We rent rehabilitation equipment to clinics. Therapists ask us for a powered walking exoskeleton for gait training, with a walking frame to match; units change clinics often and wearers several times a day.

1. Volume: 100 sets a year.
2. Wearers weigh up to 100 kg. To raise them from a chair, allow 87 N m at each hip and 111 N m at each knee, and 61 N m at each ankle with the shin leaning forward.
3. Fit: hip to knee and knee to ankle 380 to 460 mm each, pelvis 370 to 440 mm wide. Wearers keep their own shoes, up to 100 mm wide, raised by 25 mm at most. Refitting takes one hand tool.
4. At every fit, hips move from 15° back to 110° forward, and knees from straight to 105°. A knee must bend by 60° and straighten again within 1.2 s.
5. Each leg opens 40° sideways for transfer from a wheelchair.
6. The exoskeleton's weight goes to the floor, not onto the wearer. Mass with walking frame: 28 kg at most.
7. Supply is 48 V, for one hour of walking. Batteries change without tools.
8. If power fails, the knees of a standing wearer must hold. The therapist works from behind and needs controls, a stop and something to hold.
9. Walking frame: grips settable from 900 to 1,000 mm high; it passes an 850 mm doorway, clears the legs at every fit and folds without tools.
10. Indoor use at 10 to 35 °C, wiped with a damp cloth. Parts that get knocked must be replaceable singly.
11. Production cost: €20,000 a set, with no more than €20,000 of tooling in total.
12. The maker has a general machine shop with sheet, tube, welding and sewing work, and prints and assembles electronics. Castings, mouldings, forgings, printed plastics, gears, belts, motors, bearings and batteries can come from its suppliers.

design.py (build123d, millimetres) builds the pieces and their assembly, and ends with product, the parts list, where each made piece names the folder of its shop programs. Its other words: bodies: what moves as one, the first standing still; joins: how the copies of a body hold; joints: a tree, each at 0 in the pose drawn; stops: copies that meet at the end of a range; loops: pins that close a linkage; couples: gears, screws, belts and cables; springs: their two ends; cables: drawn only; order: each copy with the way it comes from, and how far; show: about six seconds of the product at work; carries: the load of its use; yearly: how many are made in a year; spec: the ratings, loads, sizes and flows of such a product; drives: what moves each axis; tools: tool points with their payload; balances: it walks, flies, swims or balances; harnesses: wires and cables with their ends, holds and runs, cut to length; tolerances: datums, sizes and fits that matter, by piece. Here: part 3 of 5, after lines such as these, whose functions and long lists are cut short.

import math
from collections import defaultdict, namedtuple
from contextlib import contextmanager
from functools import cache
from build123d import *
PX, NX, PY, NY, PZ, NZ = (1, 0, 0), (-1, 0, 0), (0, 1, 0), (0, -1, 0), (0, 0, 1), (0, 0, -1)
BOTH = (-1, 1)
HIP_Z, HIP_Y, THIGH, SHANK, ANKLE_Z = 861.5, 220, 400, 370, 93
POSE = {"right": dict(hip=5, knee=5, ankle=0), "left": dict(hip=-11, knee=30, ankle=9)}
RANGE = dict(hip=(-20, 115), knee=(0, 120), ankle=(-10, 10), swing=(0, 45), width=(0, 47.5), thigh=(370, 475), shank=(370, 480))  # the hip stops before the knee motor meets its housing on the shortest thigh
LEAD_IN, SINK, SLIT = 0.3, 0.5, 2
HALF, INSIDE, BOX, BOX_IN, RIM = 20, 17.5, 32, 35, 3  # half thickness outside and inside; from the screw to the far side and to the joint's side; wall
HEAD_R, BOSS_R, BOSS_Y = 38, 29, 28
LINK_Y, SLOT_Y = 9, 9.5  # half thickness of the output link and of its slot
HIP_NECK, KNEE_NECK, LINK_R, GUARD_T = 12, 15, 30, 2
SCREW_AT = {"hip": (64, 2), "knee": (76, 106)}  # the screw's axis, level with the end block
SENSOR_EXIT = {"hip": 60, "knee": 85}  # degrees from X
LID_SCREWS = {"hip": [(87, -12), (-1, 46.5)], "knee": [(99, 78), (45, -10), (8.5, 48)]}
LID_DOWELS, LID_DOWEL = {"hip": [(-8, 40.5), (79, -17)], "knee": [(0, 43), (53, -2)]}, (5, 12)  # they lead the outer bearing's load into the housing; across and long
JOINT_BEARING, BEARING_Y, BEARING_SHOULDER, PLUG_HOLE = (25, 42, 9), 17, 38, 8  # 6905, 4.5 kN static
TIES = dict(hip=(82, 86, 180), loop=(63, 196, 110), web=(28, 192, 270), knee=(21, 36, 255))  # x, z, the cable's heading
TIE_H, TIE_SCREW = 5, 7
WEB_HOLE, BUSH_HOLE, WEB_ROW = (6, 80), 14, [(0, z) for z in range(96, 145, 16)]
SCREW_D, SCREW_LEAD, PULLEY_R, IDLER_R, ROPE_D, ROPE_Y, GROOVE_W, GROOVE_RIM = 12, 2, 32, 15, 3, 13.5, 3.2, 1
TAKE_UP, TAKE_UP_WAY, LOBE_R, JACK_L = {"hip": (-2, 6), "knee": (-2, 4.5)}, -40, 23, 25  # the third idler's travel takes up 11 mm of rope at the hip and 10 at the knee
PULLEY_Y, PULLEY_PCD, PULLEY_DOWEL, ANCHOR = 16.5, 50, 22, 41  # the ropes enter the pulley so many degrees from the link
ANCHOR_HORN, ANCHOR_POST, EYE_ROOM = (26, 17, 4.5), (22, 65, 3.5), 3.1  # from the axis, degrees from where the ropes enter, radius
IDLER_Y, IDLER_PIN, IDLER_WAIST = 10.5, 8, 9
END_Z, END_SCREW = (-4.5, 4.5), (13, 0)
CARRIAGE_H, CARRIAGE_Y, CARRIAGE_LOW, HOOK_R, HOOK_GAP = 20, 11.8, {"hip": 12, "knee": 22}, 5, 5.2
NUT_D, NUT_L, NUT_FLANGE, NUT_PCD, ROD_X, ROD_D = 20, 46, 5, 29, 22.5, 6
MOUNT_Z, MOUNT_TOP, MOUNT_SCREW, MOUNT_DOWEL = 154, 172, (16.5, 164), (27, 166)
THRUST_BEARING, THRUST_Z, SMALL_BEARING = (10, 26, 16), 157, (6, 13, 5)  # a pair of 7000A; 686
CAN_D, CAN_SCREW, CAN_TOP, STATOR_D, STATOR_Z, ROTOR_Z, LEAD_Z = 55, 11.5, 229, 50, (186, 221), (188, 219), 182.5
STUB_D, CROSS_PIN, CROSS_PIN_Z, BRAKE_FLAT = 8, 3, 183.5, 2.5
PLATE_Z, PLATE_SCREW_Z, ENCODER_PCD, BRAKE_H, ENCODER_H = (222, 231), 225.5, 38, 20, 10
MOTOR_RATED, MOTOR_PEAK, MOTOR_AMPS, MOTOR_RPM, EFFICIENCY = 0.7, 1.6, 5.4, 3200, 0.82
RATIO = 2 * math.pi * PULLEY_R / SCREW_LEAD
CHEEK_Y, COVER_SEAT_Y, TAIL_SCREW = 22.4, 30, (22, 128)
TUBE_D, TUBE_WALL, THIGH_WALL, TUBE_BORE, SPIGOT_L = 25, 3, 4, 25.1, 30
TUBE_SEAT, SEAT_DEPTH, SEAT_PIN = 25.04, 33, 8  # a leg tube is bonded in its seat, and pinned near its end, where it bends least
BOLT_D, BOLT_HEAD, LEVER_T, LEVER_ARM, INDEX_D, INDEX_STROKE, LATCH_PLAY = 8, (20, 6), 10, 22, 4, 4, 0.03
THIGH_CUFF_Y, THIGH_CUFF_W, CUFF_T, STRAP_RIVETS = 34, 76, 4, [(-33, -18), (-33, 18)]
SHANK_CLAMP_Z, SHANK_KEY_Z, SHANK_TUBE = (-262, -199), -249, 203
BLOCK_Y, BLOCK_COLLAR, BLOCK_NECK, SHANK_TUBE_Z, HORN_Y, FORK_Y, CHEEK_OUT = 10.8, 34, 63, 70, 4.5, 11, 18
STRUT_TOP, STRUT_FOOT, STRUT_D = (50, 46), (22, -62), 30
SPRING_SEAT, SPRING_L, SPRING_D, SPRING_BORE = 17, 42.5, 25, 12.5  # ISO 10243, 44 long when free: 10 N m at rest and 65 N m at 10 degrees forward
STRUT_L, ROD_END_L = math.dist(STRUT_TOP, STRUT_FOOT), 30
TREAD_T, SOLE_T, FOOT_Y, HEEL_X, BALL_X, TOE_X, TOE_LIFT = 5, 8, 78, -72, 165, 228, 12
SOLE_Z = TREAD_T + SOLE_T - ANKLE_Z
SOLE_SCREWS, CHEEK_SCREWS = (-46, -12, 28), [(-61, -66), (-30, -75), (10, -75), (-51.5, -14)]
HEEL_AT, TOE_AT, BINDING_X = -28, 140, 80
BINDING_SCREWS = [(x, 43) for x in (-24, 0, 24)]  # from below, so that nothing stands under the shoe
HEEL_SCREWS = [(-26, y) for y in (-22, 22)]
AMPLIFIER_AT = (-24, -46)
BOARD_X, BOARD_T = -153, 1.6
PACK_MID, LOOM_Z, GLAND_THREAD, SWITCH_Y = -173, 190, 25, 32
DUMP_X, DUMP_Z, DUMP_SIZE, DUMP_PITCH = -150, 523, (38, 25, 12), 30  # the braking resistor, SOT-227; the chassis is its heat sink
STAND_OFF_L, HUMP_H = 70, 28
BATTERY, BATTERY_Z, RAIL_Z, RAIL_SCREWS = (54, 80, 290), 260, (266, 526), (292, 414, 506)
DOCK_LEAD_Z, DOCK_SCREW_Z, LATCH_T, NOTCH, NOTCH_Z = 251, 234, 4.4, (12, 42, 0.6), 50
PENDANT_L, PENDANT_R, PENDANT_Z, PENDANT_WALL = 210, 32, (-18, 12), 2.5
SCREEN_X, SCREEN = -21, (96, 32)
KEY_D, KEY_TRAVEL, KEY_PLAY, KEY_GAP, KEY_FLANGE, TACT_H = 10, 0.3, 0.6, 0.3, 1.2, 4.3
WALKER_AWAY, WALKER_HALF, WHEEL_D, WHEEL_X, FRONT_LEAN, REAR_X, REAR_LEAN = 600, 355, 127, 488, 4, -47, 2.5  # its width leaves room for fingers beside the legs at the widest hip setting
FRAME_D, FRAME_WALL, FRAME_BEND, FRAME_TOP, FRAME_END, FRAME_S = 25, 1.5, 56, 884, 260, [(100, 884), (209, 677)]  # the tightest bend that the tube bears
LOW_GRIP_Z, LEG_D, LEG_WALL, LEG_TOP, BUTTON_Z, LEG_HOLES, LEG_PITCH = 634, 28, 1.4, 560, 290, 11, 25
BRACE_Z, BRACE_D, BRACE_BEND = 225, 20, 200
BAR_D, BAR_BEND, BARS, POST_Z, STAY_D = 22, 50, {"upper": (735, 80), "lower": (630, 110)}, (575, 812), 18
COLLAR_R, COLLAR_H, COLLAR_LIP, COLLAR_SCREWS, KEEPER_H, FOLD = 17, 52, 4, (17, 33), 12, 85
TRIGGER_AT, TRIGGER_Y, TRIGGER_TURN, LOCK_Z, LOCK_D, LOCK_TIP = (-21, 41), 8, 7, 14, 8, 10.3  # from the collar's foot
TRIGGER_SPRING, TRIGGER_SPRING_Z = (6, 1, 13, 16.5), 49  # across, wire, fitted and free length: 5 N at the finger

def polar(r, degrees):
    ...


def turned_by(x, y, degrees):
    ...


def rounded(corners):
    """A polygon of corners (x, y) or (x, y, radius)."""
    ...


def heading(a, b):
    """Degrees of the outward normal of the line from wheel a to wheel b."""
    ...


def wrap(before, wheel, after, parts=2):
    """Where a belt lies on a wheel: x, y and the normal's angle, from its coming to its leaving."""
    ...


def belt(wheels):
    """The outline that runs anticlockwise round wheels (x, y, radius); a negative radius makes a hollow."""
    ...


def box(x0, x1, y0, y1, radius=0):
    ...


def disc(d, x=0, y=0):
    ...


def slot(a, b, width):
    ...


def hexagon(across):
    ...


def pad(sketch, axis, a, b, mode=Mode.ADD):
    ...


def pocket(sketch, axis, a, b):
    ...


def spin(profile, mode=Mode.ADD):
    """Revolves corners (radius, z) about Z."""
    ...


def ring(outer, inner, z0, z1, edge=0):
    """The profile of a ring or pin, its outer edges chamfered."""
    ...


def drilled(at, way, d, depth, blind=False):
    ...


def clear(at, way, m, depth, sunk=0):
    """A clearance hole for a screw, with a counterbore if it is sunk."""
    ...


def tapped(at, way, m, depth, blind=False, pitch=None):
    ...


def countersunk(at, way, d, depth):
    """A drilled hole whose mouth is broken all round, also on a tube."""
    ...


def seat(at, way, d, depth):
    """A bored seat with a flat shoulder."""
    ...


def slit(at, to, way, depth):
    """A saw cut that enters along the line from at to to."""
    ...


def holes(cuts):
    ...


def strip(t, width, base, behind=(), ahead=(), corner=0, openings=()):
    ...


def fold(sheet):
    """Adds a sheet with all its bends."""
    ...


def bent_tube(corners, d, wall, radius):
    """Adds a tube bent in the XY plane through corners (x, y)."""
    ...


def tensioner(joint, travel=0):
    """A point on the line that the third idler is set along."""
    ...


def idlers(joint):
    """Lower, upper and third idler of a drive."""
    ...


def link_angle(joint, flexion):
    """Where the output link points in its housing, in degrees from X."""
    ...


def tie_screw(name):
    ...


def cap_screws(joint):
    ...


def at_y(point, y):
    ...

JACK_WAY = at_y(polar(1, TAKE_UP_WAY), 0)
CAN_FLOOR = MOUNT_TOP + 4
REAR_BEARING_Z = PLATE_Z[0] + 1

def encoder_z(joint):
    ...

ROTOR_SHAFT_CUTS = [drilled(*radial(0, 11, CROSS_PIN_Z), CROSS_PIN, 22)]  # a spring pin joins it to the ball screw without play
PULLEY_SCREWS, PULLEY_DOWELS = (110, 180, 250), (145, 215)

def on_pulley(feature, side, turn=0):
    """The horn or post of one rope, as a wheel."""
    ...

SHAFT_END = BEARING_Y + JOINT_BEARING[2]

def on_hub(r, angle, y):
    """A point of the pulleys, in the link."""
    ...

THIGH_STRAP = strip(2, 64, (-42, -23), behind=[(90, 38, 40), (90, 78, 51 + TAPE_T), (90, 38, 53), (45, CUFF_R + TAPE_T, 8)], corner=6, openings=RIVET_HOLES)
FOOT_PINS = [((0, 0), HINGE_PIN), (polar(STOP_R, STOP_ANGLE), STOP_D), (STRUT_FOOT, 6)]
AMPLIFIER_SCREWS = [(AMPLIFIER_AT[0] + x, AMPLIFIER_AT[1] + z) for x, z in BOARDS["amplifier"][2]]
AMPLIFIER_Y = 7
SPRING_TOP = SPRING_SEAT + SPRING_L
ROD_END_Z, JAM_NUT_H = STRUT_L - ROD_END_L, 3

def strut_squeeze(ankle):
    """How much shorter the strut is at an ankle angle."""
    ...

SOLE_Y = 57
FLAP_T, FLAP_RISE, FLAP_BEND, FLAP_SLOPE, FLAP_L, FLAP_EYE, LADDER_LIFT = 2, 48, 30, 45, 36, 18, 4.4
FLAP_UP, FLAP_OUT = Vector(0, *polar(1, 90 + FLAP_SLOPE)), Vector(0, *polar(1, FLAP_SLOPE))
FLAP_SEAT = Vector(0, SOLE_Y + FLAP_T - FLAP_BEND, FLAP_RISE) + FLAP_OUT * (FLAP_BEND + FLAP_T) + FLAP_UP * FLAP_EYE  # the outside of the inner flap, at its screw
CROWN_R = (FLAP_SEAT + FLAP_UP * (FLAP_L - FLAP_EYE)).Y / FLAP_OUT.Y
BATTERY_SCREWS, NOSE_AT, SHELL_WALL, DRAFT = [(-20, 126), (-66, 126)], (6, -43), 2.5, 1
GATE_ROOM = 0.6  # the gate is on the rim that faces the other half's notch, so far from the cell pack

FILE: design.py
# ================================================================ Walker

def front_leg(z):
    return WHEEL_X - (z - WHEEL_D / 2) * math.tan(math.radians(FRONT_LEAN)), z


def rear_leg(z):
    return REAR_X + z * math.tan(math.radians(REAR_LEAN)), z


SIDE_FRAME = [front_leg(FRAME_END), front_leg(FRAME_TOP), *FRAME_S, rear_leg(LOW_GRIP_Z), rear_leg(FRAME_END)]
POST_L = POST_Z[1] - POST_Z[0]
KEEPERS_Z = (COLLAR_H + 0.2, COLLAR_H - POST_L - KEEPER_H - 0.2)


def in_post(z, d, depth):
    """A hole in the side frame from behind, so far above the collar's foot."""
    (x, top), (dx, dz) = front_leg(POST_Z[1]), turned_by(-FRAME_D / 2, z - COLLAR_H, FRONT_LEAN)
    return drilled((x + dx, top + dz, 0), (*polar(1, FRONT_LEAN), 0), d, depth)


FRAME_CUTS = [*[drilled((*p, FRAME_D / 2), NZ, 6.2, FRAME_D) for p in (front_leg(BUTTON_Z), rear_leg(BUTTON_Z))],
              in_post(LOCK_Z - 0.2, LOCK_D + 0.5, 4), *[in_post(z + KEEPER_H / 2, CROSS_PIN, FRAME_D) for z in KEEPERS_Z]]


@cache
def make_side_frame():
    with BuildPart() as piece:
        bent_tube(SIDE_FRAME, FRAME_D, FRAME_WALL, FRAME_BEND)
        holes(FRAME_CUTS)
    return piece.part


# A leg: Z is zero at its lowest hole. All four legs and both braces are reset together for another height, which is no joint here
AXLE_Z = (WHEEL_D / 2 - BUTTON_Z) / math.cos(math.radians(FRONT_LEAN))
LEG_ENDS = {"front": (-245, LEG_TOP - BUTTON_Z), "rear": (-279.5, LEG_TOP - BUTTON_Z)}
REAR_LEG_CUTS = [countersunk((0, s * LEG_D / 2, k * LEG_PITCH), (0, -s, 0), 6.2, 2 * LEG_WALL) for s in BOTH for k in range(LEG_HOLES)]
FRONT_LEG_CUTS = [*REAR_LEG_CUTS, drilled((0, -LEG_D / 2, AXLE_Z), PY, 8.2, LEG_D)]


@cache
def make_front_leg():
    with BuildPart() as piece:
        spin(ring(LEG_D, LEG_D - 2 * LEG_WALL, *LEG_ENDS["front"], LEAD_IN))
        holes(FRONT_LEG_CUTS)
    return piece.part


@cache
def make_rear_leg():
    with BuildPart() as piece:
        spin(ring(LEG_D, LEG_D - 2 * LEG_WALL, *LEG_ENDS["rear"], LEAD_IN))
        holes(REAR_LEG_CUTS)
    return piece.part


# Closes the front leg, and keeps the axle's nut from crushing it
AXLE_PLUG = [(r, LEG_ENDS["front"][0] + z)
             for r, z in ((0, -3), (LEG_D / 2 - 1, -3), (LEG_D / 2, -2), (LEG_D / 2, 0), (FRAME_D / 2, 0), (FRAME_D / 2, 35), (FRAME_D / 2 - 1, 36), (0, 36))]
AXLE_PLUG_CUTS = [drilled((0, -FRAME_D / 2, AXLE_Z), PY, 8.2, FRAME_D)]


@cache
def make_axle_plug():
    with BuildPart() as piece:
        spin(AXLE_PLUG)
        holes(AXLE_PLUG_CUTS)
    return piece.part


POST_ENDS, POST_SLOT, POST_SLOT_W = (COLLAR_H - POST_L, COLLAR_H), (LOCK_Z - 1, LOCK_Z), LOCK_D + 0.2
POST_CUTS = [tapped((LEG_D / 2, 0, z), NX, 3, 2 * LEG_WALL) for z in COLLAR_SCREWS]


@cache
def make_walker_post():
    """The side frame turns in it to fold; Z is zero at the collar's foot."""
    with BuildPart() as piece:
        spin(ring(LEG_D, LEG_D - 2 * LEG_WALL, *POST_ENDS))
        pocket(slot(*[(0, z) for z in POST_SLOT], POST_SLOT_W), "x", -LEG_D, 0)
        holes(POST_CUTS)
    return piece.part


def cross_bar(name):
    reach = BARS[name][1]
    return [(9, -WALKER_HALF), (reach, -WALKER_HALF), (reach, WALKER_HALF), (9, WALKER_HALF)]


@cache
def make_upper_bar():
    with BuildPart() as piece:
        bent_tube(cross_bar("upper"), BAR_D, FRAME_WALL, BAR_BEND)
        pocket([disc(LEG_D, 0, s * WALKER_HALF) for s in BOTH], "z", -BAR_D, BAR_D)
    return piece.part


@cache
def make_lower_bar():
    with BuildPart() as piece:
        bent_tube(cross_bar("lower"), BAR_D, FRAME_WALL, BAR_BEND)
        pocket([disc(LEG_D, 0, s * WALKER_HALF) for s in BOTH], "z", -BAR_D, BAR_D)
    return piece.part


STAY_L, STAY_END = math.dist(*BARS.values()), 7


@cache
def make_bar_stay():
    with BuildPart() as piece:
        spin(ring(STAY_D, STAY_D - 2 * FRAME_WALL, STAY_END, STAY_L - STAY_END))
        pocket([disc(BAR_D, 0, z) for z in (0, STAY_L)], "y", -BAR_D, BAR_D)
    return piece.part


# The brace meets each leg squarely, and so has a kink.
BRACE_KINK = math.dist(front_leg(BRACE_Z), rear_leg(BRACE_Z)) * math.sin(math.radians(REAR_LEAN)) / math.sin(math.radians(REAR_LEAN + FRONT_LEAN))
BRACE = [(x + polar(run, angle)[0], z + polar(run, angle)[1])
         for (x, z), run, angle in ((rear_leg(BRACE_Z), 15, -REAR_LEAN), (front_leg(BRACE_Z), -BRACE_KINK, FRONT_LEAN), (front_leg(BRACE_Z), -15, FRONT_LEAN))]
BRACE_SCREWS, BRACE_SUNK, BRACE_CLAMP_Y, BRACE_EDGE = [(25, s * 15.5) for s in BOTH], 6, 19, 3


@cache
def make_side_brace():
    with BuildPart() as piece:
        bent_tube(BRACE, BRACE_D, FRAME_WALL, BRACE_BEND)
    return piece.part


BRACE_CLAMP_CUTS = [seat((0, 0, 24), NZ, LEG_D + 0.1, 48.5), seat((36, 0, 0), NX, BRACE_D + 0.1, 28), slit((36, 0, -24), (36, 0, 24), NX, 23),
                    *[clear(at_y(p, -BRACE_CLAMP_Y), PY, 6, 2 * BRACE_CLAMP_Y) for p in BRACE_SCREWS]]


@cache
def make_brace_clamp(drill=True):
    """A slit tee: the leg runs along Z, the brace along X."""
    with BuildPart() as piece:
        pad(box(-24, 36, -24, 24, 8), "y", -BRACE_CLAMP_Y, BRACE_CLAMP_Y)
        fillet([e for f in piece.faces().filter_by(Axis.Y) for e in f.edges()], BRACE_EDGE)
        for s in BOTH:  # each recess takes a screw's head, or keeps its nut from turning
            pocket([slot((x - 2.5, z), (x + 2.5, z), 10.2) for x, z in BRACE_SCREWS], "y", s * (BRACE_CLAMP_Y - BRACE_SUNK), s * BRACE_CLAMP_Y)
        holes(drill and BRACE_CLAMP_CUTS)
    return piece.part


KEEPER_LUG = 10  # degrees to each side


@cache
def make_keeper_ring():
    """Pinned on the side frame above and below the post; the upper one's lug ends the folding."""
    with BuildPart() as piece:
        pad(rounded([(0, 0), polar(COLLAR_R + 2, -KEEPER_LUG), polar(COLLAR_R + 2, KEEPER_LUG)]), "z", 0, COLLAR_LIP)
        spin([(0, 0), (LEG_D / 2 + 0.5, 0), (LEG_D / 2 + 0.5, COLLAR_LIP), (16, COLLAR_LIP), (16, KEEPER_H, 1.5), (0, KEEPER_H)])
        pocket(disc(FRAME_D + 0.3), "z", 0, KEEPER_H)
        pocket(disc(CROSS_PIN + 0.1, 0, KEEPER_H / 2), "x", -COLLAR_R, COLLAR_R)
    return piece.part


@cache
def make_latch_collar():
    """Sits on the post's top and carries the trigger between two cheeks."""
    top, bore = COLLAR_H + COLLAR_LIP, LEG_D / 2 + 0.15
    ribs = [c for z in range(12, 44, 8) for c in ((COLLAR_R, z), (COLLAR_R - 1, z + 1), (COLLAR_R, z + 2))]
    swept = FOLD + KEEPER_LUG + 0.3
    with BuildPart() as piece:
        spin([(0, 0), (28, 0, 1.5), (28, 4, 1.5), (COLLAR_R, 6), *ribs, (COLLAR_R, top, 1), (0, top)])
        for s in BOTH:
            pad(rounded([(0, 3), (-25, 3), (-31, 36, 20), (-31, COLLAR_H, 5), (0, COLLAR_H)]), "y", s * (TRIGGER_Y + 0.3), s * (TRIGGER_Y + 4))
        spin([(0, 0), (bore, 0), (bore, COLLAR_H), (bore + 0.65, COLLAR_H), (bore + 0.65, top), (0, top)], Mode.SUBTRACT)
        pocket(rounded([(0, 0), *[polar(30, swept * k / 2) for k in range(-2, 3)]]), "z", COLLAR_H, top)
        pocket(slot(*[(0, z) for z in POST_SLOT], LOCK_D + 1), "x", -COLLAR_R, 0)
        pocket(disc(TRIGGER_SPRING[0] + 0.6, 0, TRIGGER_SPRING_Z), "x", -COLLAR_R, 1 - COLLAR_R)
        pocket(disc(4.1, *TRIGGER_AT), "y", -COLLAR_R, COLLAR_R)
        holes([clear((COLLAR_R, 0, z), NX, 3, 4, sunk=0.3) for z in COLLAR_SCREWS])
    return piece.part


@cache
def make_trigger():
    """Lifted toward the grip, it draws the lock pin out of the side frame, until its heel meets the collar."""
    (x, z), face = TRIGGER_AT, -COLLAR_R - 0.05
    heel = [(x + dx, z + dz) for dx, dz in (turned_by(face - x, rise, TRIGGER_TURN) for rise in (0, 13.3))]
    with BuildPart() as piece:
        pad(rounded([(face, 7.5), (face, z), *heel, (-31, 54, 3), (-38, 50, 6), (-55, 50, 6), (-69, 62, 10), (-88, 62, 2), (-88, 56, 2), (-72, 56, 6), (-58, 42, 10),
                     (-29, 42, 8), (-27, 7.5, 3)]), "y", -TRIGGER_Y, TRIGGER_Y)
        pocket(disc(4.3, x, z), "y", -TRIGGER_Y, TRIGGER_Y)
        pocket(disc(LOCK_D + 0.1, 0, LOCK_Z), "x", -LOCK_TIP - 14, 0)
        pocket(disc(TRIGGER_SPRING[0] + 1.2, 0, TRIGGER_SPRING_Z), "x", 1 - COLLAR_R - TRIGGER_SPRING[2], 0)
    return piece.part


@cache
def make_trigger_spring():
    across, wire, fitted, _ = TRIGGER_SPRING
    with BuildPart() as piece:
        spin(ring(across, across - 2 * wire, 0, fitted))
    return piece.part


# ================================================================ Bought parts

CAP_HEAD, BUTTON_HEAD = {3: (5.5, 2.5), 4: (7, 3), 5: (8.5, 4), 6: (10, 5), 8: (13, 6)}, {3: (5.7, 2), 4: (7.6, 2.5), 5: (9.5, 3), 6: (10.5, 4)}  # across, key


def shank(d, length):
    return [(0, -length), (0.38 * d, -length), (d / 2, 0.12 * d - length), (d / 2, 0)]


@cache
def make_cap_screw(d, length):
    head, key = CAP_HEAD[d]
    with BuildPart() as piece:
        spin([*shank(d, length), (head / 2, 0), (head / 2, 0.9 * d), (0.45 * head, d), (0, d)])
        pocket(hexagon(key), "z", 0.45 * d, d)
    return piece.part


@cache
def make_button_screw(d, length):
    head, key = BUTTON_HEAD[d]
    with BuildPart() as piece:
        spin([*shank(d, length), (head / 2, 0), (head / 2, 0.08 * d), (0.42 * head, 0.32 * d), (0.24 * head, 0.55 * d), (0, 0.55 * d)])
        pocket(hexagon(key), "z", 0.2 * d, d)
    return piece.part


@cache
def make_tapping_screw():
    with BuildPart() as piece:
        spin([(0, -9.5), (0.3, -9.5), (1.45, -7.2), (1.45, 0), (2.75, 0), (2.75, 1.4), (1.8, 2.4), (0, 2.4)])
        pocket([box(-1.4, 1.4, -0.35, 0.35), box(-0.35, 0.35, -1.4, 1.4)], "z", 1.1, 3)
    return piece.part


@cache
def make_rivet():
    """As set, through the thigh shell and its strap."""
    head, through = [(2, 0), (3.5, 0), (2.9, 1.2), (1.6, 2.1), (0, 2.4)], CUFF_T + THIGH_STRAP.t
    with BuildPart() as piece:
        spin([*[(r, -through - z) for r, z in reversed(head)], *head])
    return piece.part


@cache
def make_jack_screw():
    with BuildPart() as piece:
        spin([*shank(6, JACK_L), (0, 0)])
        pocket(hexagon(3), "z", -3.5, 0)
    return piece.part


SUNK_HEAD = 8.96  # ISO 10642 M4


@cache
def make_sunk_screw():
    with BuildPart() as piece:
        spin([*shank(4, 8)[:3], (2, 2 - SUNK_HEAD / 2), (SUNK_HEAD / 2, 0), (0, 0)])
        pocket(hexagon(2.5), "z", -1.8, 0)
    return piece.part


@cache
def make_shoulder_screw():
    with BuildPart() as piece:
        spin([*shank(4, 7), (2.5, 0), (2.5, 5), (4.5, 5), (4.5, 8.5), (4, 9), (0, 9)])
        pocket(hexagon(2.5), "z", 6.5, 9)
    return piece.part


def nut(d, across, high):
    pad(hexagon(across), "z", 0, high)
    pocket(disc(d), "z", 0, high)


@cache
def make_locknut():
    with BuildPart() as piece:
        pad(box(-8, 8, -8, 8, 4), "z", 1, 6.5)
        pad(disc(14), "z", 0, 1)
        pocket(disc(THRUST_BEARING[0]), "z", 0, 6.5)
    return piece.part


@cache
def make_axle_nut():
    with BuildPart() as piece:
        nut(8, 13, 6.8)
        spin([(4, 6.8), (6.1, 6.8), (5.2, 9.2), (4, 9.2)])
    return piece.part


@cache
def make_jam_nut():
    with BuildPart() as piece:
        nut(6, 10, JAM_NUT_H)
    return piece.part


@cache
def make_clamp_nut():
    with BuildPart() as piece:
        nut(6, 10, 5.2)
        spin([(3, 5.2), (4.7, 5.2), (4, 7), (3, 7)])
    return piece.part


@cache
def make_dowel(d, length):
    with BuildPart() as piece:
        spin(ring(d, 0, 0, length, 0.1 * d))
    return piece.part


@cache
def make_ring(outer, inner, length):
    """A bearing's ring, a bush, a hub or a magnet."""
    with BuildPart() as piece:
        spin(ring(outer, inner, 0, length))
    return piece.part


@cache
def make_ball_screw():
    with BuildPart() as piece:
        spin([(0, END_Z[1] - 5), (2.7, END_Z[1] - 5), (3, END_Z[1] - 4.7), (3, END_Z[1]), (4, END_Z[1]), (4, END_Z[1] + 1), (SCREW_D / 2, END_Z[1] + 1), (SCREW_D / 2, THRUST_Z),
              (THRUST_BEARING[0] / 2, THRUST_Z), (THRUST_BEARING[0] / 2, LEAD_Z - 3), (STUB_D / 2, LEAD_Z - 3), (STUB_D / 2, 193.6), (STUB_D / 2 - 0.4, 194), (0, 194)])
        holes(ROTOR_SHAFT_CUTS)
    return piece.part


@cache
def make_ball_nut():
    with BuildPart() as piece:
        spin(ring(NUT_D, 0, -1, NUT_L - NUT_FLANGE, 0.5))
        pad(belt([(-NUT_PCD / 2, 0, 4), (0, 0, NUT_D / 2 + 0.2), (NUT_PCD / 2, 0, 4), (0, 0, NUT_D / 2 + 0.2)]), "z", -NUT_FLANGE, 0)
        pocket([disc(SCREW_D + 0.06), *[disc(4, s * NUT_PCD / 2) for s in BOTH]], "z", -NUT_FLANGE, NUT_L)
    return piece.part


@cache
def make_guide_rod():
    with BuildPart() as piece:
        spin(ring(ROD_D, 0, END_Z[0], MOUNT_Z + 5, 0.4))
    return piece.part


@cache
def make_stator():
    with BuildPart() as piece:
        spin(ring(STATOR_D, 30, *STATOR_Z))
        pad(box(18.5, 22.5, -4, 4), "z", LEAD_Z - 2.5, STATOR_Z[0])  # where its leads leave
    return piece.part


@cache
def make_knee_brake():
    with BuildPart() as piece:
        spin(ring(46, 12.1, 0, BRAKE_H, 0.5))
        pocket([disc(3.4, 0, s * ENCODER_PCD / 2) for s in BOTH], "z", 0, BRAKE_H)
        pocket(box(18, 23, -3, 3), "z", 5.6, 10.4)  # JST PH socket, 100 V
    return piece.part


@cache
def make_brake_hub():
    with BuildPart() as piece:
        spin(ring(12, 6.05, 1, BRAKE_H - 1))
        pad(box(BRAKE_FLAT + 0.02, 4, -2.5, 2.5), "z", 1, BRAKE_H - 1)
    return piece.part


@cache
def make_encoder_hub():
    with BuildPart() as piece:
        spin(ring(10, 6.05, 1, ENCODER_H - 2))
    return piece.part

@cache
def make_motor_encoder():
    with BuildPart() as piece:
        pad(slot((0, -ENCODER_PCD / 2), (0, ENCODER_PCD / 2), 7), "z", 0, 3)
        pad(disc(26), "z", 0, ENCODER_H)
        pocket([disc(10.1), *[disc(3.4, 0, s * ENCODER_PCD / 2) for s in BOTH]], "z", 0, ENCODER_H)
        pocket(box(9.5, 13, -3.9, 3.9), "z", 3.8, 8.2)  # JST GH socket
    return piece.part


@cache
def make_joint_sensor():
    with BuildPart() as piece:
        pad(disc(24), "z", 0, 5)
        pocket(box(9, 12, -2.1, 2.1), "z", 1, 4)  # JST SH socket
    return piece.part


@cache
def make_plunger_body():
    with BuildPart() as piece:
        pad(hexagon(10), "z", 0, 3)
        pad(disc(8), "z", 1 - LEVER_T, 0)
        pocket(disc(INDEX_D + 0.06), "z", 1 - LEVER_T, 3)
        pocket(disc(5.6), "z", 1 - LEVER_T, INDEX_STROKE - 6)
    return piece.part


@cache
def make_plunger_knob():
    r, tip = INDEX_D / 2, 0.5 - INDEX_STROKE - LEVER_T
    with BuildPart() as piece:
        spin([(0, tip), (r - 0.5, tip), (r, tip + 0.5), (r, -8), (2.7, -8), (2.7, -6), (r, -6), (r, 3), (4.5, 3), (4.5, 6), (8, 7, 1), (8, 11, 2), (0, 11)])
    return piece.part


@cache
def make_rod_end():
    with BuildPart() as piece:
        spin([(3, -ROD_END_L), (6.5, -ROD_END_L), (6.5, -25), (5, -24), (5, -13), (3, -8), (0, -8), (0, -16), (3, -16)])
        pad(disc(20), "y", -3.4, 3.4)
        pocket(disc(12.76), "y", -5, 5)
    return piece.part


@cache
def make_rod_end_ball():
    with BuildPart() as piece:
        spin([(3.01, -HORN_Y), (4.5, -HORN_Y), (6.35, -3), (6.35, 3), (4.5, HORN_Y), (3.01, HORN_Y)])
    return piece.part


SENSOR_TAIL = (-62, -54)


@cache
def make_foot_sensor():
    with BuildPart() as piece:
        pad([disc(46, HEEL_AT), disc(46, TOE_AT), box(HEEL_AT, TOE_AT, -5, 5), box(HEEL_AT + 4, HEEL_AT + 14, SENSOR_TAIL[1], 0),
             box(SENSOR_TAIL[0], HEEL_AT + 14, SENSOR_TAIL[1] - 5, SENSOR_TAIL[1] + 5)], "z", -0.6, 0.6)
    return piece.part


@cache
def make_tie_mount():
    with BuildPart() as piece:
        pad(box(-11, 4, -4.5, 4.5, 1), "z", 0, 1.5)
        pad(box(-3.5, 3.5, -3, 3), "z", 1.5, TIE_H)
        pocket(box(-2, 2, -5, 5), "z", 1.5, 3.3)
        pocket(disc(3.2, -TIE_SCREW), "z", 0, 2)
    return piece.part


LOOM_BORE, FOOT_LEAD_D, CORD_BORE = 11.6, 3.5, 5
SQUEEZE = 0.5  # grommets are so much larger than their hole


@cache
def make_loom_gland():
    with BuildPart() as piece:
        spin([(0, -6), (GLAND_THREAD / 2, -6), (GLAND_THREAD / 2, 6), (14, 6), (14, 18, 3), (0, 18)])
        pad(hexagon(29), "z", 0, 4)
        pocket(disc(LOOM_BORE), "z", -6, 18)
    return piece.part


@cache
def make_stand_off():
    with BuildPart() as piece:
        pad(hexagon(5.5), "z", 0, STAND_OFF_L)
        spin([*shank(3, 8), (0, 0)])
        pocket(disc(3), "z", STAND_OFF_L - 8, STAND_OFF_L)
    return piece.part


@cache
def make_braking_resistor():
    length, width, height = DUMP_SIZE
    with BuildPart() as piece:
        pad(box(-length / 2, length / 2, -width / 2, width / 2, 3), "z", 0, height)
        pocket([slot((s * DUMP_PITCH / 2, 0), (s * length, 0), 8.4) for s in BOTH], "z", 2.5, height)
        pocket([disc(4.3, s * DUMP_PITCH / 2) for s in BOTH], "z", 0, height)
    return piece.part


@cache
def make_hole_plug():
    with BuildPart() as piece:
        spin([(0, -3), ((PLUG_HOLE + SQUEEZE) / 2, -3), ((PLUG_HOLE + SQUEEZE) / 2, 0), (6, 0), (6, 1, 0.8), (0, 1)])
    return piece.part


@cache
def make_edge_grommet():
    r = (BUSH_HOLE + SQUEEZE) / 2
    with BuildPart() as piece:
        spin([(6, -10), (r, -10), (r, 0), (8.5, 0), (8.5, 0.8), (6, 0.8)])
    return piece.part


@cache
def make_cord_boot():
    ribs = [c for k in range(5) for c in ((6.5 - 0.4 * k, 4 * k), (6.5 - 0.4 * k, 4 * k + 2.5), (3.8, 4 * k + 2.5), (3.8, 4 * k + 4))]
    with BuildPart() as piece:
        spin([(CORD_BORE / 2, -5), ((10 + SQUEEZE) / 2, -5), ((10 + SQUEEZE) / 2, 0), *ribs, (CORD_BORE / 2, 20)])
    return piece.part


@cache
def make_tube_plug():
    with BuildPart() as piece:
        spin([(8, -8), (9.52, -8), (9.52, 0), (TUBE_D / 2, 0), (TUBE_D / 2, 2, 1.5), (0, 2), (0, 0), (8, 0)])
    return piece.part


def blades(play=0):
    x, y = NOSE_AT
    return [box(x - 3.5 - play, x + 3.5 + play, y + s * 6 - 0.5 - play, y + s * 6 + 0.5 + play) for s in BOTH]


@cache
def make_cell_pack():
    """Its socket looks out of the case below, its charge gauge above. Z is zero at its middle."""
    high, (x, y) = BATTERY[2] / 2, NOSE_AT
    with BuildPart() as piece:
        pad(box(-24.3, 24.3, y - 33, y + 33, 10.5), "z", -115, 115)
        pad(box(-14, 14, y - 15, y + 15), "z", SHELL_WALL + 0.3 - high, high - SHELL_WALL - 0.3)
        for s in BOTH:
            pad(box(s * GATE_ROOM, s * (x + 5.8), y - 12, y + 12), "z", 0, -s * high)
        pocket(blades(0.05), "z", -high, 9 - high)
    return piece.part


@cache
def make_battery_dock():
    with BuildPart() as piece:
        pad(rounded([(0, 0), (-58, 0, 1), (-58, -10, 4), (-4, -19), (-4, -32, 1), (0, -32)]), "x", -16, 16)
        pad(blades(), "z", 0, 8)
        pocket([disc(4.5, x, DOCK_SCREW_Z - BATTERY_Z) for x in (-10, 10)], "y", -4, 0)
    return piece.part


SWITCH_DEPTH = 22


@cache
def make_stop_button():
    with BuildPart() as piece:
        spin([(0, -SWITCH_DEPTH), (8, -SWITCH_DEPTH), (8, 0), (11, 0), (11, 2), (8.5, 2), (8.5, 6, 1.5), (0, 6)])
    return piece.part


@cache
def make_power_switch():
    with BuildPart() as piece:
        spin([(0, -SWITCH_DEPTH), (8, -SWITCH_DEPTH), (8, 0), (9.5, 0), (8.5, 2), (6, 2), (6, 4, 1), (0, 4)])
    return piece.part


@cache
def make_switch_nut():
    with BuildPart() as piece:
        nut(16, 19, 3)
    return piece.part


@cache
def make_display():
    with BuildPart() as piece:
        pad(box(-SCREEN[0] / 2 - 3, SCREEN[0] / 2 + 3, -SCREEN[1] / 2 - 2, SCREEN[1] / 2 + 2), "z", 0, PENDANT_Z[1] - PENDANT_WALL - 0.3)
    return piece.part


@cache
def make_tact_switch():
    with BuildPart() as piece:
        pad(box(-3, 3, -3, 3), "z", 0, 3.5)
        pocket(disc(3.6), "z", 1, 3.5)
    return piece.part


@cache
def make_tact_plunger():
    with BuildPart() as piece:
        pad(disc(3.5), "z", 1 + KEY_TRAVEL, TACT_H)
    return piece.part


@cache
def make_buckle():
    with BuildPart() as piece:
        pad(box(-17, 17, -28, 28, 5), "z", 0, 6)
        pocket([box(x, x + 6, -24, 24, 2) for x in (-13, -3, 7)], "z", 0, 6)
    return piece.part


@cache
def make_ladder_lock():
    with BuildPart() as piece:
        pad(box(-19, 19, -16, 16, 5), "z", 0, 6)
        pocket([box(x, x + 6, -13, 13, 2) for x in (-15, -5, 5)], "z", 0, 6)
    return piece.part


LADDER_W, LADDER_T, LADDER_TAIL, LADDER_PITCH = 18, 2, 36, 3
LADDER_NUT = (FLAP_EYE - FLAP_L - CROWN_R, 0, FLAP_EYE - FLAP_L - CROWN_R - LADDER_LIFT)


@cache
def make_ratchet_buckle():
    with BuildPart() as piece:
        pad(rounded([(-12, 0), (10, 0), (16, 9, 2), (30, 9, 1), (30, 13, 1), (2, 18, 8), (-12, 13, 3)]), "y", -13, 13)
        pocket(box(-14, 20, -10, 10), "z", LADDER_LIFT - 0.2, 8)
        pad(rounded([(-0.1, 8), (-0.1, LADDER_LIFT + LADDER_T + 0.2), (-2.9, 8)]), "y", -7, 7)  # the pawl
        pocket(disc(4), "z", 0, LADDER_LIFT)
    return piece.part


@cache
def make_ladder_strap():
    """As it lies over the instep: X is zero at the pawl and points to the free end."""
    start, boss = FLAP_EYE - FLAP_L, FLAP_L - FLAP_EYE + LADDER_LIFT
    teeth = [rounded([(x, LADDER_T), (x + LADDER_PITCH - 0.2, LADDER_T), (x, LADDER_T + 1)]) for x in range(start, LADDER_TAIL - 4, LADDER_PITCH)]
    with BuildPart() as piece:
        fold(strip(LADDER_T, LADDER_W, (start, LADDER_TAIL), behind=[(-90, CROWN_R, boss + 10)], corner=4))
        pad(teeth, "y", -7, 7)
        pad(disc(10, *LADDER_NUT[1:]), "x", LADDER_NUT[0] - 4.5, LADDER_NUT[0])
        pocket(disc(4, *LADDER_NUT[1:]), "x", LADDER_NUT[0] - 4.5, LADDER_NUT[0])
    return piece.part


@cache
def make_wheel():
    r = WHEEL_D / 2
    with BuildPart() as piece:
        spin([(6.05, 0.3), (13, 0.3), (13, 9), (45, 9), (45, 3), (r, 3, 9), (r, 27, 9), (45, 27), (45, 21), (13, 21), (13, 29.7), (6.05, 29.7)])
        pocket([rounded([(*polar(12, a), 2), (*polar(46, a - 27), 4), (*polar(45, a), 30), (*polar(46, a + 27), 4)]) for a in range(54, 400, 72)], "z", 0, 30)
    return piece.part


@cache
def make_snap_button():
    """A V spring that lies in the tube, with a button on each leg."""
    y, t = FRAME_D / 2 - FRAME_WALL - 0.8, 0.6
    with BuildPart() as piece:
        pad(rounded([(y, -5), (y, 5, 4), (0, 55, 3), (-y, 5, 4), (-y, -5), (t - y, -5), (t - y, 5, 4 - t), (0, 52, 3 - t), (y - t, 5, 4 - t), (y - t, -5)]), "x", -4, 4)
        for s in BOTH:
            pad(disc(6), "y", s * y, s * (LEG_D / 2 + 2.5))
        fillet([e for e in piece.edges() if abs(e.center().Y) > LEG_D / 2 + 2], 2)
    return piece.part


STRETCH = 0.8  # rubber sleeves are so much smaller than their tube


def grip(length):
    bore = (FRAME_D - STRETCH) / 2
    spin([(bore, 0), (17, 0, 1), (17, 4), (15.5, 6), (15.5, length - 6), (17, length - 4), (17, length, 1), (bore, length)])


@cache
def make_hand_grip():
    with BuildPart() as piece:
        grip(140)
    return piece.part


@cache
def make_rising_grip():
    with BuildPart() as piece:
        grip(104)
    return piece.part


@cache
def make_leg_tip():
    with BuildPart() as piece:
        spin([(0, -10), (17.5, -10, 5), (16, 32, 1), ((LEG_D - STRETCH) / 2, 32), ((LEG_D - STRETCH) / 2, 0), (0, 0)])
    return piece.part


# ================================================================ Where each copy sits, and when it goes in

PLACES, BODIES = defaultdict(list), defaultdict(list, torso=[])
JOINS, JOINTS, STOPS, LOOPS, COUPLES, SPRINGS, ROPES, DRIVES, HARNESSES, ORDER = ([] for _ in range(10))
BENCH = [ORDER]
# A piece that serves both sides is turned over about its plane of symmetry, which is square to Y unless it is listed here.
SYMMETRY = {**dict.fromkeys(["Thigh yoke", "Cuff spacer", "Battery rail", "Battery latch", "Battery dock"], "x"),
            **dict.fromkeys(["Thigh socket", "Shin bracket", "Loom guide", "Foot sensor", "Side frame", "Side brace"], "z")}


class Frame:
    """A link's coordinates, mirrored in Y if flip is -1, and the body that its pieces belong to."""

    def __init__(self, place, body, flip=1):
        self.place, self.body, self.flip = place, body, flip

    def moved(self, to=(0, 0, 0), tilt=0, body=None):
        return Frame(self.place * Pos(to[0], self.flip * to[1], to[2]) * Rot(0, tilt, 0), body or self.body, self.flip)

    def point(self, p=(0, 0, 0)):
        return [round(v, 6) for v in (self.place * Pos(p[0], self.flip * p[1], p[2])).position]

    def way(self, v):
        return [round(a - b, 6) for a, b in zip(self.point(v), self.point())]

    def copy(self, piece, at=(0, 0, 0), z=PZ, x=None):
        x = x or (PZ if abs(z[0]) > 0.99 else PX)
        at, x, z = (Vector(v[0], self.flip * v[1], v[2]) for v in (at, x, z))
        over = SYMMETRY.get(piece) if self.flip < 0 else None
        PLACES[piece].append(self.place * Plane(at, x_dir=-x if over == "x" else x, z_dir=-z if over == "z" else z).location)
        BODIES[self.body].append(f"{piece}-{len(PLACES[piece])}")
        return BODIES[self.body][-1]

    def step(self, copies, come, travel=60):
        BENCH[-1].append({"put": copies, **({"from": self.way(come), "travel": travel} if BENCH[-1] else {})})
        return copies

    def fit(self, piece, at=(0, 0, 0), z=PZ, x=None, come=None, travel=60, **joined):
        """One copy in a step of its own; it comes along its Z unless told otherwise."""
        name = self.step([self.copy(piece, at, z, x)], come or z, travel)[0]
        JOINS.extend([name, other, how] for how, other in joined.items())
        return name

    def fit_all(self, piece, spots, z=PZ, x=None, come=None, travel=60, **joined):
        names = self.step([self.copy(piece, at, z, x) for at in spots], come or z, travel)
        JOINS.extend([name, other, how] for name in names for how, other in joined.items())
        return names

    def unit(self, fixed, moving, body, at, z=PZ, x=None, come=None, travel=60):
        """Both parts of a bought unit; the second belongs to another body."""
        return self.step([self.copy(fixed, at, z, x), self.moved(body=body).copy(moving, at, z, x)], come or z, travel)

    def bring(self, group, come, travel=100):
        self.step(["@" + group], come, travel)

    def joint(self, name, kind, moves, axis, at=(0, 0, 0), **more):
        JOINTS.append({"name": name, "type": kind, "on": self.body, "moves": moves, "at": self.point(at), "axis": self.way(axis), **more})


@contextmanager
def group(name):
    BENCH.append([])
    yield
    ORDER.append({"group": name, "steps": BENCH.pop()})


def span(name, now):
    return [v - now for v in RANGE[name]]


def slide(frame, name, moves, axis, at, limits, clamp, tube, key):
    frame.joint(name, "slide", moves, axis, at, range=limits, holds_by=[clamp, tube])
    STOPS.extend({"joint": name, "at": end, "between": [tube, key]} for end in limits)


def tie_mount(frame, name, y, out):
    x, z, angle = TIES[name]
    mount = frame.fit("Tie mount", (x, y, z), (0, out, 0), at_y(polar(1, angle), 0))
    frame.fit("Button screw M3x4", at_y(tie_screw(name), y + 1.5 * out), (0, out, 0))
    return mount


def cover_half(motor, piece, s):
    motor.fit(piece + (" a" if motor.flip > 0 else " b"), come=(0, s, 0), travel=45)
    motor.fit("Button screw M3x10", (0, s * COVER_SEAT_Y, PLATE_SCREW_Z), (0, s, 0), travel=20)
    motor.fit("Button screw M3x4", at_y(TAIL_SCREW, s * CHEEK_Y), (0, s, 0), travel=20)


def cartridge(name, joint, fixed, nut_z):
    """Screw, carriage and motor of one drive."""
    carriage, rotor, got = fixed.moved((0, 0, nut_z), body=name + " nut"), fixed.moved(body=name + " rotor"), {}
    got["leads"] = Frame(fixed.place, fixed.body, fixed.flip if joint == "knee" else -fixed.flip)  # they leave outward at the knee and inward at the hip
    leads = (*polar(1, 225 if joint == "knee" else 135), 0)
    with group(name + " cartridge"):
        got["screw"], got["nut"] = fixed.step([rotor.copy("Ball screw"), carriage.copy("Ball nut")], PZ)
        got["carriage"] = carriage.fit("Carriage", travel=200)
        carriage.fit_all("Cap screw M4x25", [(s * NUT_PCD / 2, 0, CARRIAGE_H) for s in BOTH])
        carriage.fit("Guide bush", (ROD_X, 0, 2.5), press=got["carriage"])
        mount = got["mount"] = fixed.fit("Motor mount")
        outer, inner = fixed.unit("Thrust bearing", "Thrust bearing inner", rotor.body, (0, 0, THRUST_Z))
        rotor.fit("Locknut", (0, 0, THRUST_Z + THRUST_BEARING[2]))
        fixed.fit("Guide rod", (ROD_X, 0, 0), come=NZ, travel=170, press=mount)
        outer, inner = fixed.unit("Small bearing", "Small bearing inner", rotor.body, (0, 0, END_Z[1] - SMALL_BEARING[2]), come=NZ)
        JOINS.extend([[inner, got["screw"], "press"], [outer, fixed.fit("End block", come=NZ), "press"]])
        can = fixed.fit("Motor can")
        fixed.fit_all("Cap screw M3x10", [(a * CAN_SCREW, b * CAN_SCREW, CAN_FLOOR) for a in BOTH for b in BOTH], travel=70)
        got["stator"] = fixed.fit("Stator", x=leads, glue=can)
        shaft = rotor.fit(joint.capitalize() + " rotor shaft")
        JOINS.append([rotor.fit("Spring pin 3x20", (-10, 0, CROSS_PIN_Z), PX, press=shaft), got["screw"], "press"])
        got["rotor"] = rotor.fit("Rotor", (0, 0, ROTOR_Z[0]), travel=80, glue=shaft)
        outer, inner = fixed.unit("Small bearing", "Small bearing inner", rotor.body, (0, 0, REAR_BEARING_Z))
        JOINS.extend([[inner, shaft, "press"], [outer, fixed.fit("End plate"), "press"]])
        for s in BOTH:
            fixed.fit("Button screw M3x8", (s * CAN_D / 2, 0, PLATE_SCREW_Z), (s, 0, 0))
        if joint == "knee":
            got["brake"], hub = fixed.step([fixed.copy("Knee brake", (0, 0, PLATE_Z[1]), x=leads), rotor.copy("Brake hub", (0, 0, PLATE_Z[1]))], PZ)
            JOINS.append([hub, shaft, "glue"])  # retaining compound takes up the play on the flat
        got["encoder"], hub = fixed.unit("Motor encoder", "Encoder hub", rotor.body, (0, 0, encoder_z(joint)), x=leads)
        JOINS.append([hub, shaft, "glue"])
        got["leads"].fit_all("Cap screw M3x30" if joint == "knee" else "Cap screw M3x10", [(*polar(ENCODER_PCD / 2, a), encoder_z(joint) + 3) for a in (135, 315)])
        fixed.fit_all("Dowel 5x40", [(s * MOUNT_DOWEL[0], -HALF, MOUNT_DOWEL[1]) for s in BOTH], PY, press=mount)
    return got


def reeve(case, link, joint, flexion, nut_z, name):
    """Four ropes of creep-free polyethylene fibre (DM20), wound to length in matched pairs, over-braided and prestretched, with an eye at each end.

    The flexing pair runs over the upper and third idler, and at the knee over the lower one between them; the extending pair runs over the lower one. The inner ropes go into the empty tub with their idlers,
    and their eyes are hooked on as hub and cartridge are lowered."""
    x, z = SCREW_AT[joint]
    lower, upper, third = idlers(joint)
    top, bottom, pulley = (x, z + nut_z + CARRIAGE_H, 0), (x, z + nut_z, 0), (0, 0, PULLEY_R)
    wheels = [top, (*upper, IDLER_R), *[(*lower, IDLER_R)] * (joint == "knee"), (*third, -IDLER_R), pulley, (*lower, IDLER_R), bottom]
    *before, lying, after = [wrap(*wheels[k:k + 3], parts=6) for k in range(len(wheels) - 2)]
    entry = (link_angle(joint, flexion) - ANCHOR) % 360
    for s in BOTH:
        horn, post, leaves = on_pulley(ANCHOR_HORN, s, entry), on_pulley(ANCHOR_POST, s, entry), entry + s * ANCHOR_HORN[1]
        bend = (*horn[:2], horn[2] + ROPE_D / 2)
        last = heading(*[bend, (*post[:2], 0)][::-s])
        sweep = -s * (-s * (last - leaves) % 360)
        inside = [(horn[0] + polar(bend[2], a)[0], horn[1] + polar(bend[2], a)[1], a) for a in (leaves + sweep * k / 4 for k in range(1, 5))]
        dx, dz = polar(post[2], last + 90 * s)
        inside.append((post[0] + dx, post[1] + dz, last))
        groove = [p for p in lying if s * (p[2] % 360 - leaves) > 0]
        for y in (-ROPE_Y, ROPE_Y):
            way = lambda points, body=case.body: [[body, case.point((a, y, b)), case.way(at_y(polar(1, normal + 90), 0))] for a, b, normal in points]
            flexing = way([top], name + " nut") + way(sum(before, []) + groove) + way(inside, link.body)
            extending = way(inside[::-1], link.body) + way(groove + after) + way([bottom], name + " nut")
            ROPES.append({"d": ROPE_D, "finish": "grey fabric", "through": extending if s > 0 else flexing})


def drive(side, joint, case, moves):
    """A whole hip or knee drive, with its output link."""
    name, title, flexion = f"{side} {joint}", joint.capitalize(), POSE[side][joint]
    fixed = case.moved(at_y(SCREW_AT[joint], 0))
    link = case.moved(tilt=-90 - link_angle(joint, flexion), body=moves)
    feed = math.radians(PULLEY_R)  # of the nut, for one degree of the joint
    nut_z = CARRIAGE_LOW[joint] + feed * (RANGE[joint][1] - flexion)
    got = cartridge(name, joint, fixed, nut_z)
    with group(name + " hub"):
        got["link"] = link.fit(title + " link")
        shaft = link.fit("Joint shaft", z=PY, press=got["link"])
        link.fit("Sensor magnet", (0, SHAFT_END - 2, 0), PY, glue=shaft)
        link.fit_all("Dowel 5x30", [on_hub(PULLEY_DOWEL, a, -15) for a in PULLEY_DOWELS], PY, press=got["link"])
        for s in BOTH:
            link.fit("Joint pulley", z=(0, s, 0), x=on_hub(1, 0, 0))
            link.fit_all("Cap screw M5x10", [on_hub(PULLEY_PCD / 2, a, s * (PULLEY_Y - 5)) for a in PULLEY_SCREWS], (0, s, 0))

    def wheels(s):
        spots = [at_y(p, 0) for p in idlers(joint)]
        rims = case.fit_all("Idler", spots, (0, s, 0), come=NY)
        bushes = case.fit_all("Idler bush", [(x, s * IDLER_Y, z) for x, _, z in spots], (0, s, 0), come=NY)
        outer, inner = case.unit("Joint bearing", "Joint bearing inner", moves, (0, s * BEARING_Y, 0), (0, s, 0), come=NY)
        JOINS.extend([*[[a, b, "press"] for a, b in zip(bushes, rims)], [inner, shaft, "press"]])
        return outer

    with group(name + " drive"):
        got["housing"] = case.fit(f"{title} housing {side}")
        case.fit_all("Dowel 5x12", [at_y(p, -HALF) for p in LID_DOWELS[joint]], PY, come=NY, press=got["housing"])
        JOINS.append([wheels(1), got["housing"], "press"])
        case.fit_all("Idler pin", [at_y(p, 0) for p in idlers(joint)], NY)
        if joint == "hip":
            guard = case.fit("Rope guard", (0, SLOT_Y + GUARD_T / 2, 0), come=NY, glue=got["housing"])
            filler = case.fit("Slot plug", come=NY, glue=guard)
        case.bring(name + " hub", NY)
        if joint == "hip":
            case.fit("Rope guard", (0, -SLOT_Y - GUARD_T / 2, 0), come=NY, glue=filler)
        case.bring(name + " cartridge", NY)
        outer = wheels(-1)
        shield = case.fit(title + " shield", (0, -(INSIDE + SLOT_Y) / 2, 0), come=NY)
        got["lid"] = case.fit(f"{title} lid {side}", come=NY, press=outer, glue=shield)
        case.fit_all("Button screw M3x8", [at_y(p, -HALF) for p in LID_SCREWS[joint]], NY)
        for s in BOTH:
            fixed.fit_all("Button screw M4x10", [at_y(p, s * HALF) for p in (END_SCREW, MOUNT_SCREW, (-MOUNT_SCREW[0], MOUNT_SCREW[1]))], (0, s, 0))
        case.fit("Hole plug", (0, -BOSS_Y, 0), NY, press=got["lid"])
        # The pin rocks on the screw's tip, which evens the pull of the inner and the outer ropes.
        case.fit("Jack screw", at_y(tensioner(joint, -IDLER_WAIST / 2 - JACK_L), 0), tuple(-v for v in JACK_WAY), PY, travel=30)
        got["sensor"] = case.fit("Joint sensor", (0, BOSS_Y, 0), PY)
        got["cap"] = case.fit("Sensor cap", (0, BOSS_Y, 0), PY, at_y(polar(1, SENSOR_EXIT[joint]), 0), glue=got["sensor"])
        case.fit_all("Cap screw M3x10", [at_y(p, BOSS_Y + 4) for p in cap_screws(joint)], PY)
        cover_half(got["leads"], "Motor cover", 1)
    limits = span(joint, flexion)
    case.joint(name, "hinge", moves, (0, case.flip, 0), range=limits)
    fixed.joint(name + " nut", "slide", name + " nut", NZ, (0, 0, nut_z), range=[feed * v for v in limits])
    fixed.joint(name + " rotor", "hinge", name + " rotor", PZ, (0, 0, THRUST_Z))
    # The motor drives the nut, and the nut the joint through the four ropes; the couples are written from the joint back
    COUPLES.extend([{"follows": name + " nut", "drive": name, "ratio": feed, "cable": True},
                    {"follows": name + " rotor", "drive": name + " nut", "ratio": 360 / SCREW_LEAD, "between": [got["screw"], got["nut"]], "unit": True}])
    DRIVES.append({"joint": name, "by": [got["stator"], got["rotor"]], "rated": int(MOTOR_RATED * RATIO * EFFICIENCY), "peak": int(MOTOR_PEAK * RATIO * EFFICIENCY),
                   "speed": int(6 * MOTOR_RPM / RATIO), "brake": joint == "knee"})
    reeve(case, link, joint, flexion, nut_z, name)
    return {**got, "case": case, "motor": fixed}


def binding(inner):
    outer, out, down = Frame(inner.place, inner.body, -inner.flip), tuple(FLAP_OUT), tuple(-FLAP_UP)
    flaps = []
    for half in (inner, outer):
        flaps.append(half.fit("Foot binding", (0, SOLE_Y + 2 * FLAP_T, 0), NY, PZ, come=PY))
        half.fit_all("Button screw M4x6", [(x, y, -SOLE_T - FLAP_T) for x, y in BINDING_SCREWS], NZ)
    inner.step([outer.copy("Ratchet buckle", tuple(FLAP_SEAT), out, down), outer.copy("Ladder strap", tuple(FLAP_SEAT + FLAP_OUT * LADDER_LIFT), out, down)], PZ)
    for half, flap in zip((inner, outer), flaps):
        inside = tuple(FLAP_SEAT - FLAP_OUT * FLAP_T), tuple(-FLAP_OUT), down
        half.fit("Button screw M4x6", *inside, travel=20)
        half.fit("Binding pad", *inside, travel=20, glue=flap)


def foot(side, ankle):
    """Foot, strut and the lower half of the shank."""
    angle = POSE[side]["ankle"]
    frame, got = ankle.moved(tilt=-angle, body=side + " foot"), {}
    plate = frame.moved((0, FOOT_Y, SOLE_Z))
    pin = turned_by(*STRUT_FOOT, angle)
    can = ankle.moved(at_y(pin, 0), math.degrees(math.atan2(STRUT_TOP[0] - pin[0], STRUT_TOP[1] - pin[1])), side + " strut can")
    rod = can.moved((0, 0, -strut_squeeze(angle)), body=side + " strut rod")
    with group(side + " strut"):
        rod.fit("Strut rod")
        spring = can.fit("Ankle spring " + side, (0, 0, SPRING_SEAT), travel=90)
        rod.fit("Strut sleeve")
        can.fit("Strut cap")
        rod.fit("Jam nut", (0, 0, ROD_END_Z - JAM_NUT_H))
        rod.step([rod.copy("Rod end", (0, 0, STRUT_L)), ankle.copy("Rod end ball", at_y(STRUT_TOP, 0), PY)], PZ)
        can.fit("Strut can", come=NZ, travel=70)
    with group(side + " foot"):
        bracket = got["bracket"] = frame.fit("Foot bracket " + side)
        frame.fit("Ankle pin", (0, -CHEEK_OUT, 0), PY, press=bracket)
        stop, _ = [frame.fit(f"Dowel {d}x35", at_y(spot, CHEEK_OUT), NY, press=bracket) for spot, d in FOOT_PINS[1:]]
        got["board"] = frame.fit("Amplifier board", at_y(AMPLIFIER_AT, AMPLIFIER_Y), NY)
        frame.fit_all("Button screw M3x8", [at_y(p, AMPLIFIER_Y - BOARD_T) for p in AMPLIFIER_SCREWS], NY)
        block = got["block"] = ankle.fit("Ankle block " + side, come=NY)
        ankle.fit("Hinge bush", (0, 10, 0), NY, press=block)
        ankle.bring(side + " strut", NY)
        ankle.fit("Cap screw M6x20", at_y(STRUT_TOP, -HORN_Y), NY)
        got["tube"] = ankle.fit("Shank tube", (0, 0, SHANK_TUBE_Z), glue=block)
        ankle.fit("Dowel 5x32", (16, 0, SHANK_TUBE_Z + SEAT_PIN), NX, press=block)
        got["clamp"] = ankle.moved((0, 0, SHANK), body=side + " shank").fit("Shank clamp " + side, travel=190)
        ankle.fit("Slide liner", (0, 0, SHANK_TUBE_Z + SHANK_TUBE), glue=got["tube"])
        sole = got["sole"] = plate.fit("Sole plate " + side, (0, 0, -SOLE_T), come=NZ)
        frame.fit_all("Button screw M5x16", [(x, 0, SOLE_Z - SOLE_T) for x in SOLE_SCREWS], NZ)
        plate.fit("Tread", (0, 0, -SOLE_T - TREAD_T), come=NZ, glue=sole)
        got["sensor"] = plate.fit("Foot sensor", (0, 0, 0.6), glue=sole)
        plate.fit_all("Sensor pad", [(x, 0, 1.2) for x in (HEEL_AT, TOE_AT)], glue=got["sensor"])
        plate.fit("Heel cup", (HEEL_AT, 0, 0))
        plate.fit_all("Sunk screw", [(HEEL_AT + x, y, 3) for x, y in HEEL_SCREWS])
        binding(plate.moved((BINDING_X, 0, 0)))
    limits = span("ankle", angle)
    ankle.joint(side + " ankle", "hinge", frame.body, (0, -ankle.flip, 0), range=limits)
    ankle.joint(side + " rod end", "hinge", rod.body, PY, at_y(STRUT_TOP, 0))
    rod.joint(side + " strut", "slide", can.body, PZ, (0, 0, SPRING_TOP), range=[strut_squeeze(a) - strut_squeeze(angle) for a in RANGE["ankle"]])
    LOOPS.append({"between": [can.body, frame.body], "at": can.point(), "axis": PY})
    STOPS.extend({"joint": side + " ankle", "at": end, "between": [block, stop]} for end in limits)
    SPRINGS.append({"copy": spring, "from": [can.body, can.point((0, 0, SPRING_SEAT))], "to": [rod.body, rod.point((0, 0, SPRING_TOP))], "window": True})
    return {**got, "frame": frame, "ankle": ankle, "plate": plate}
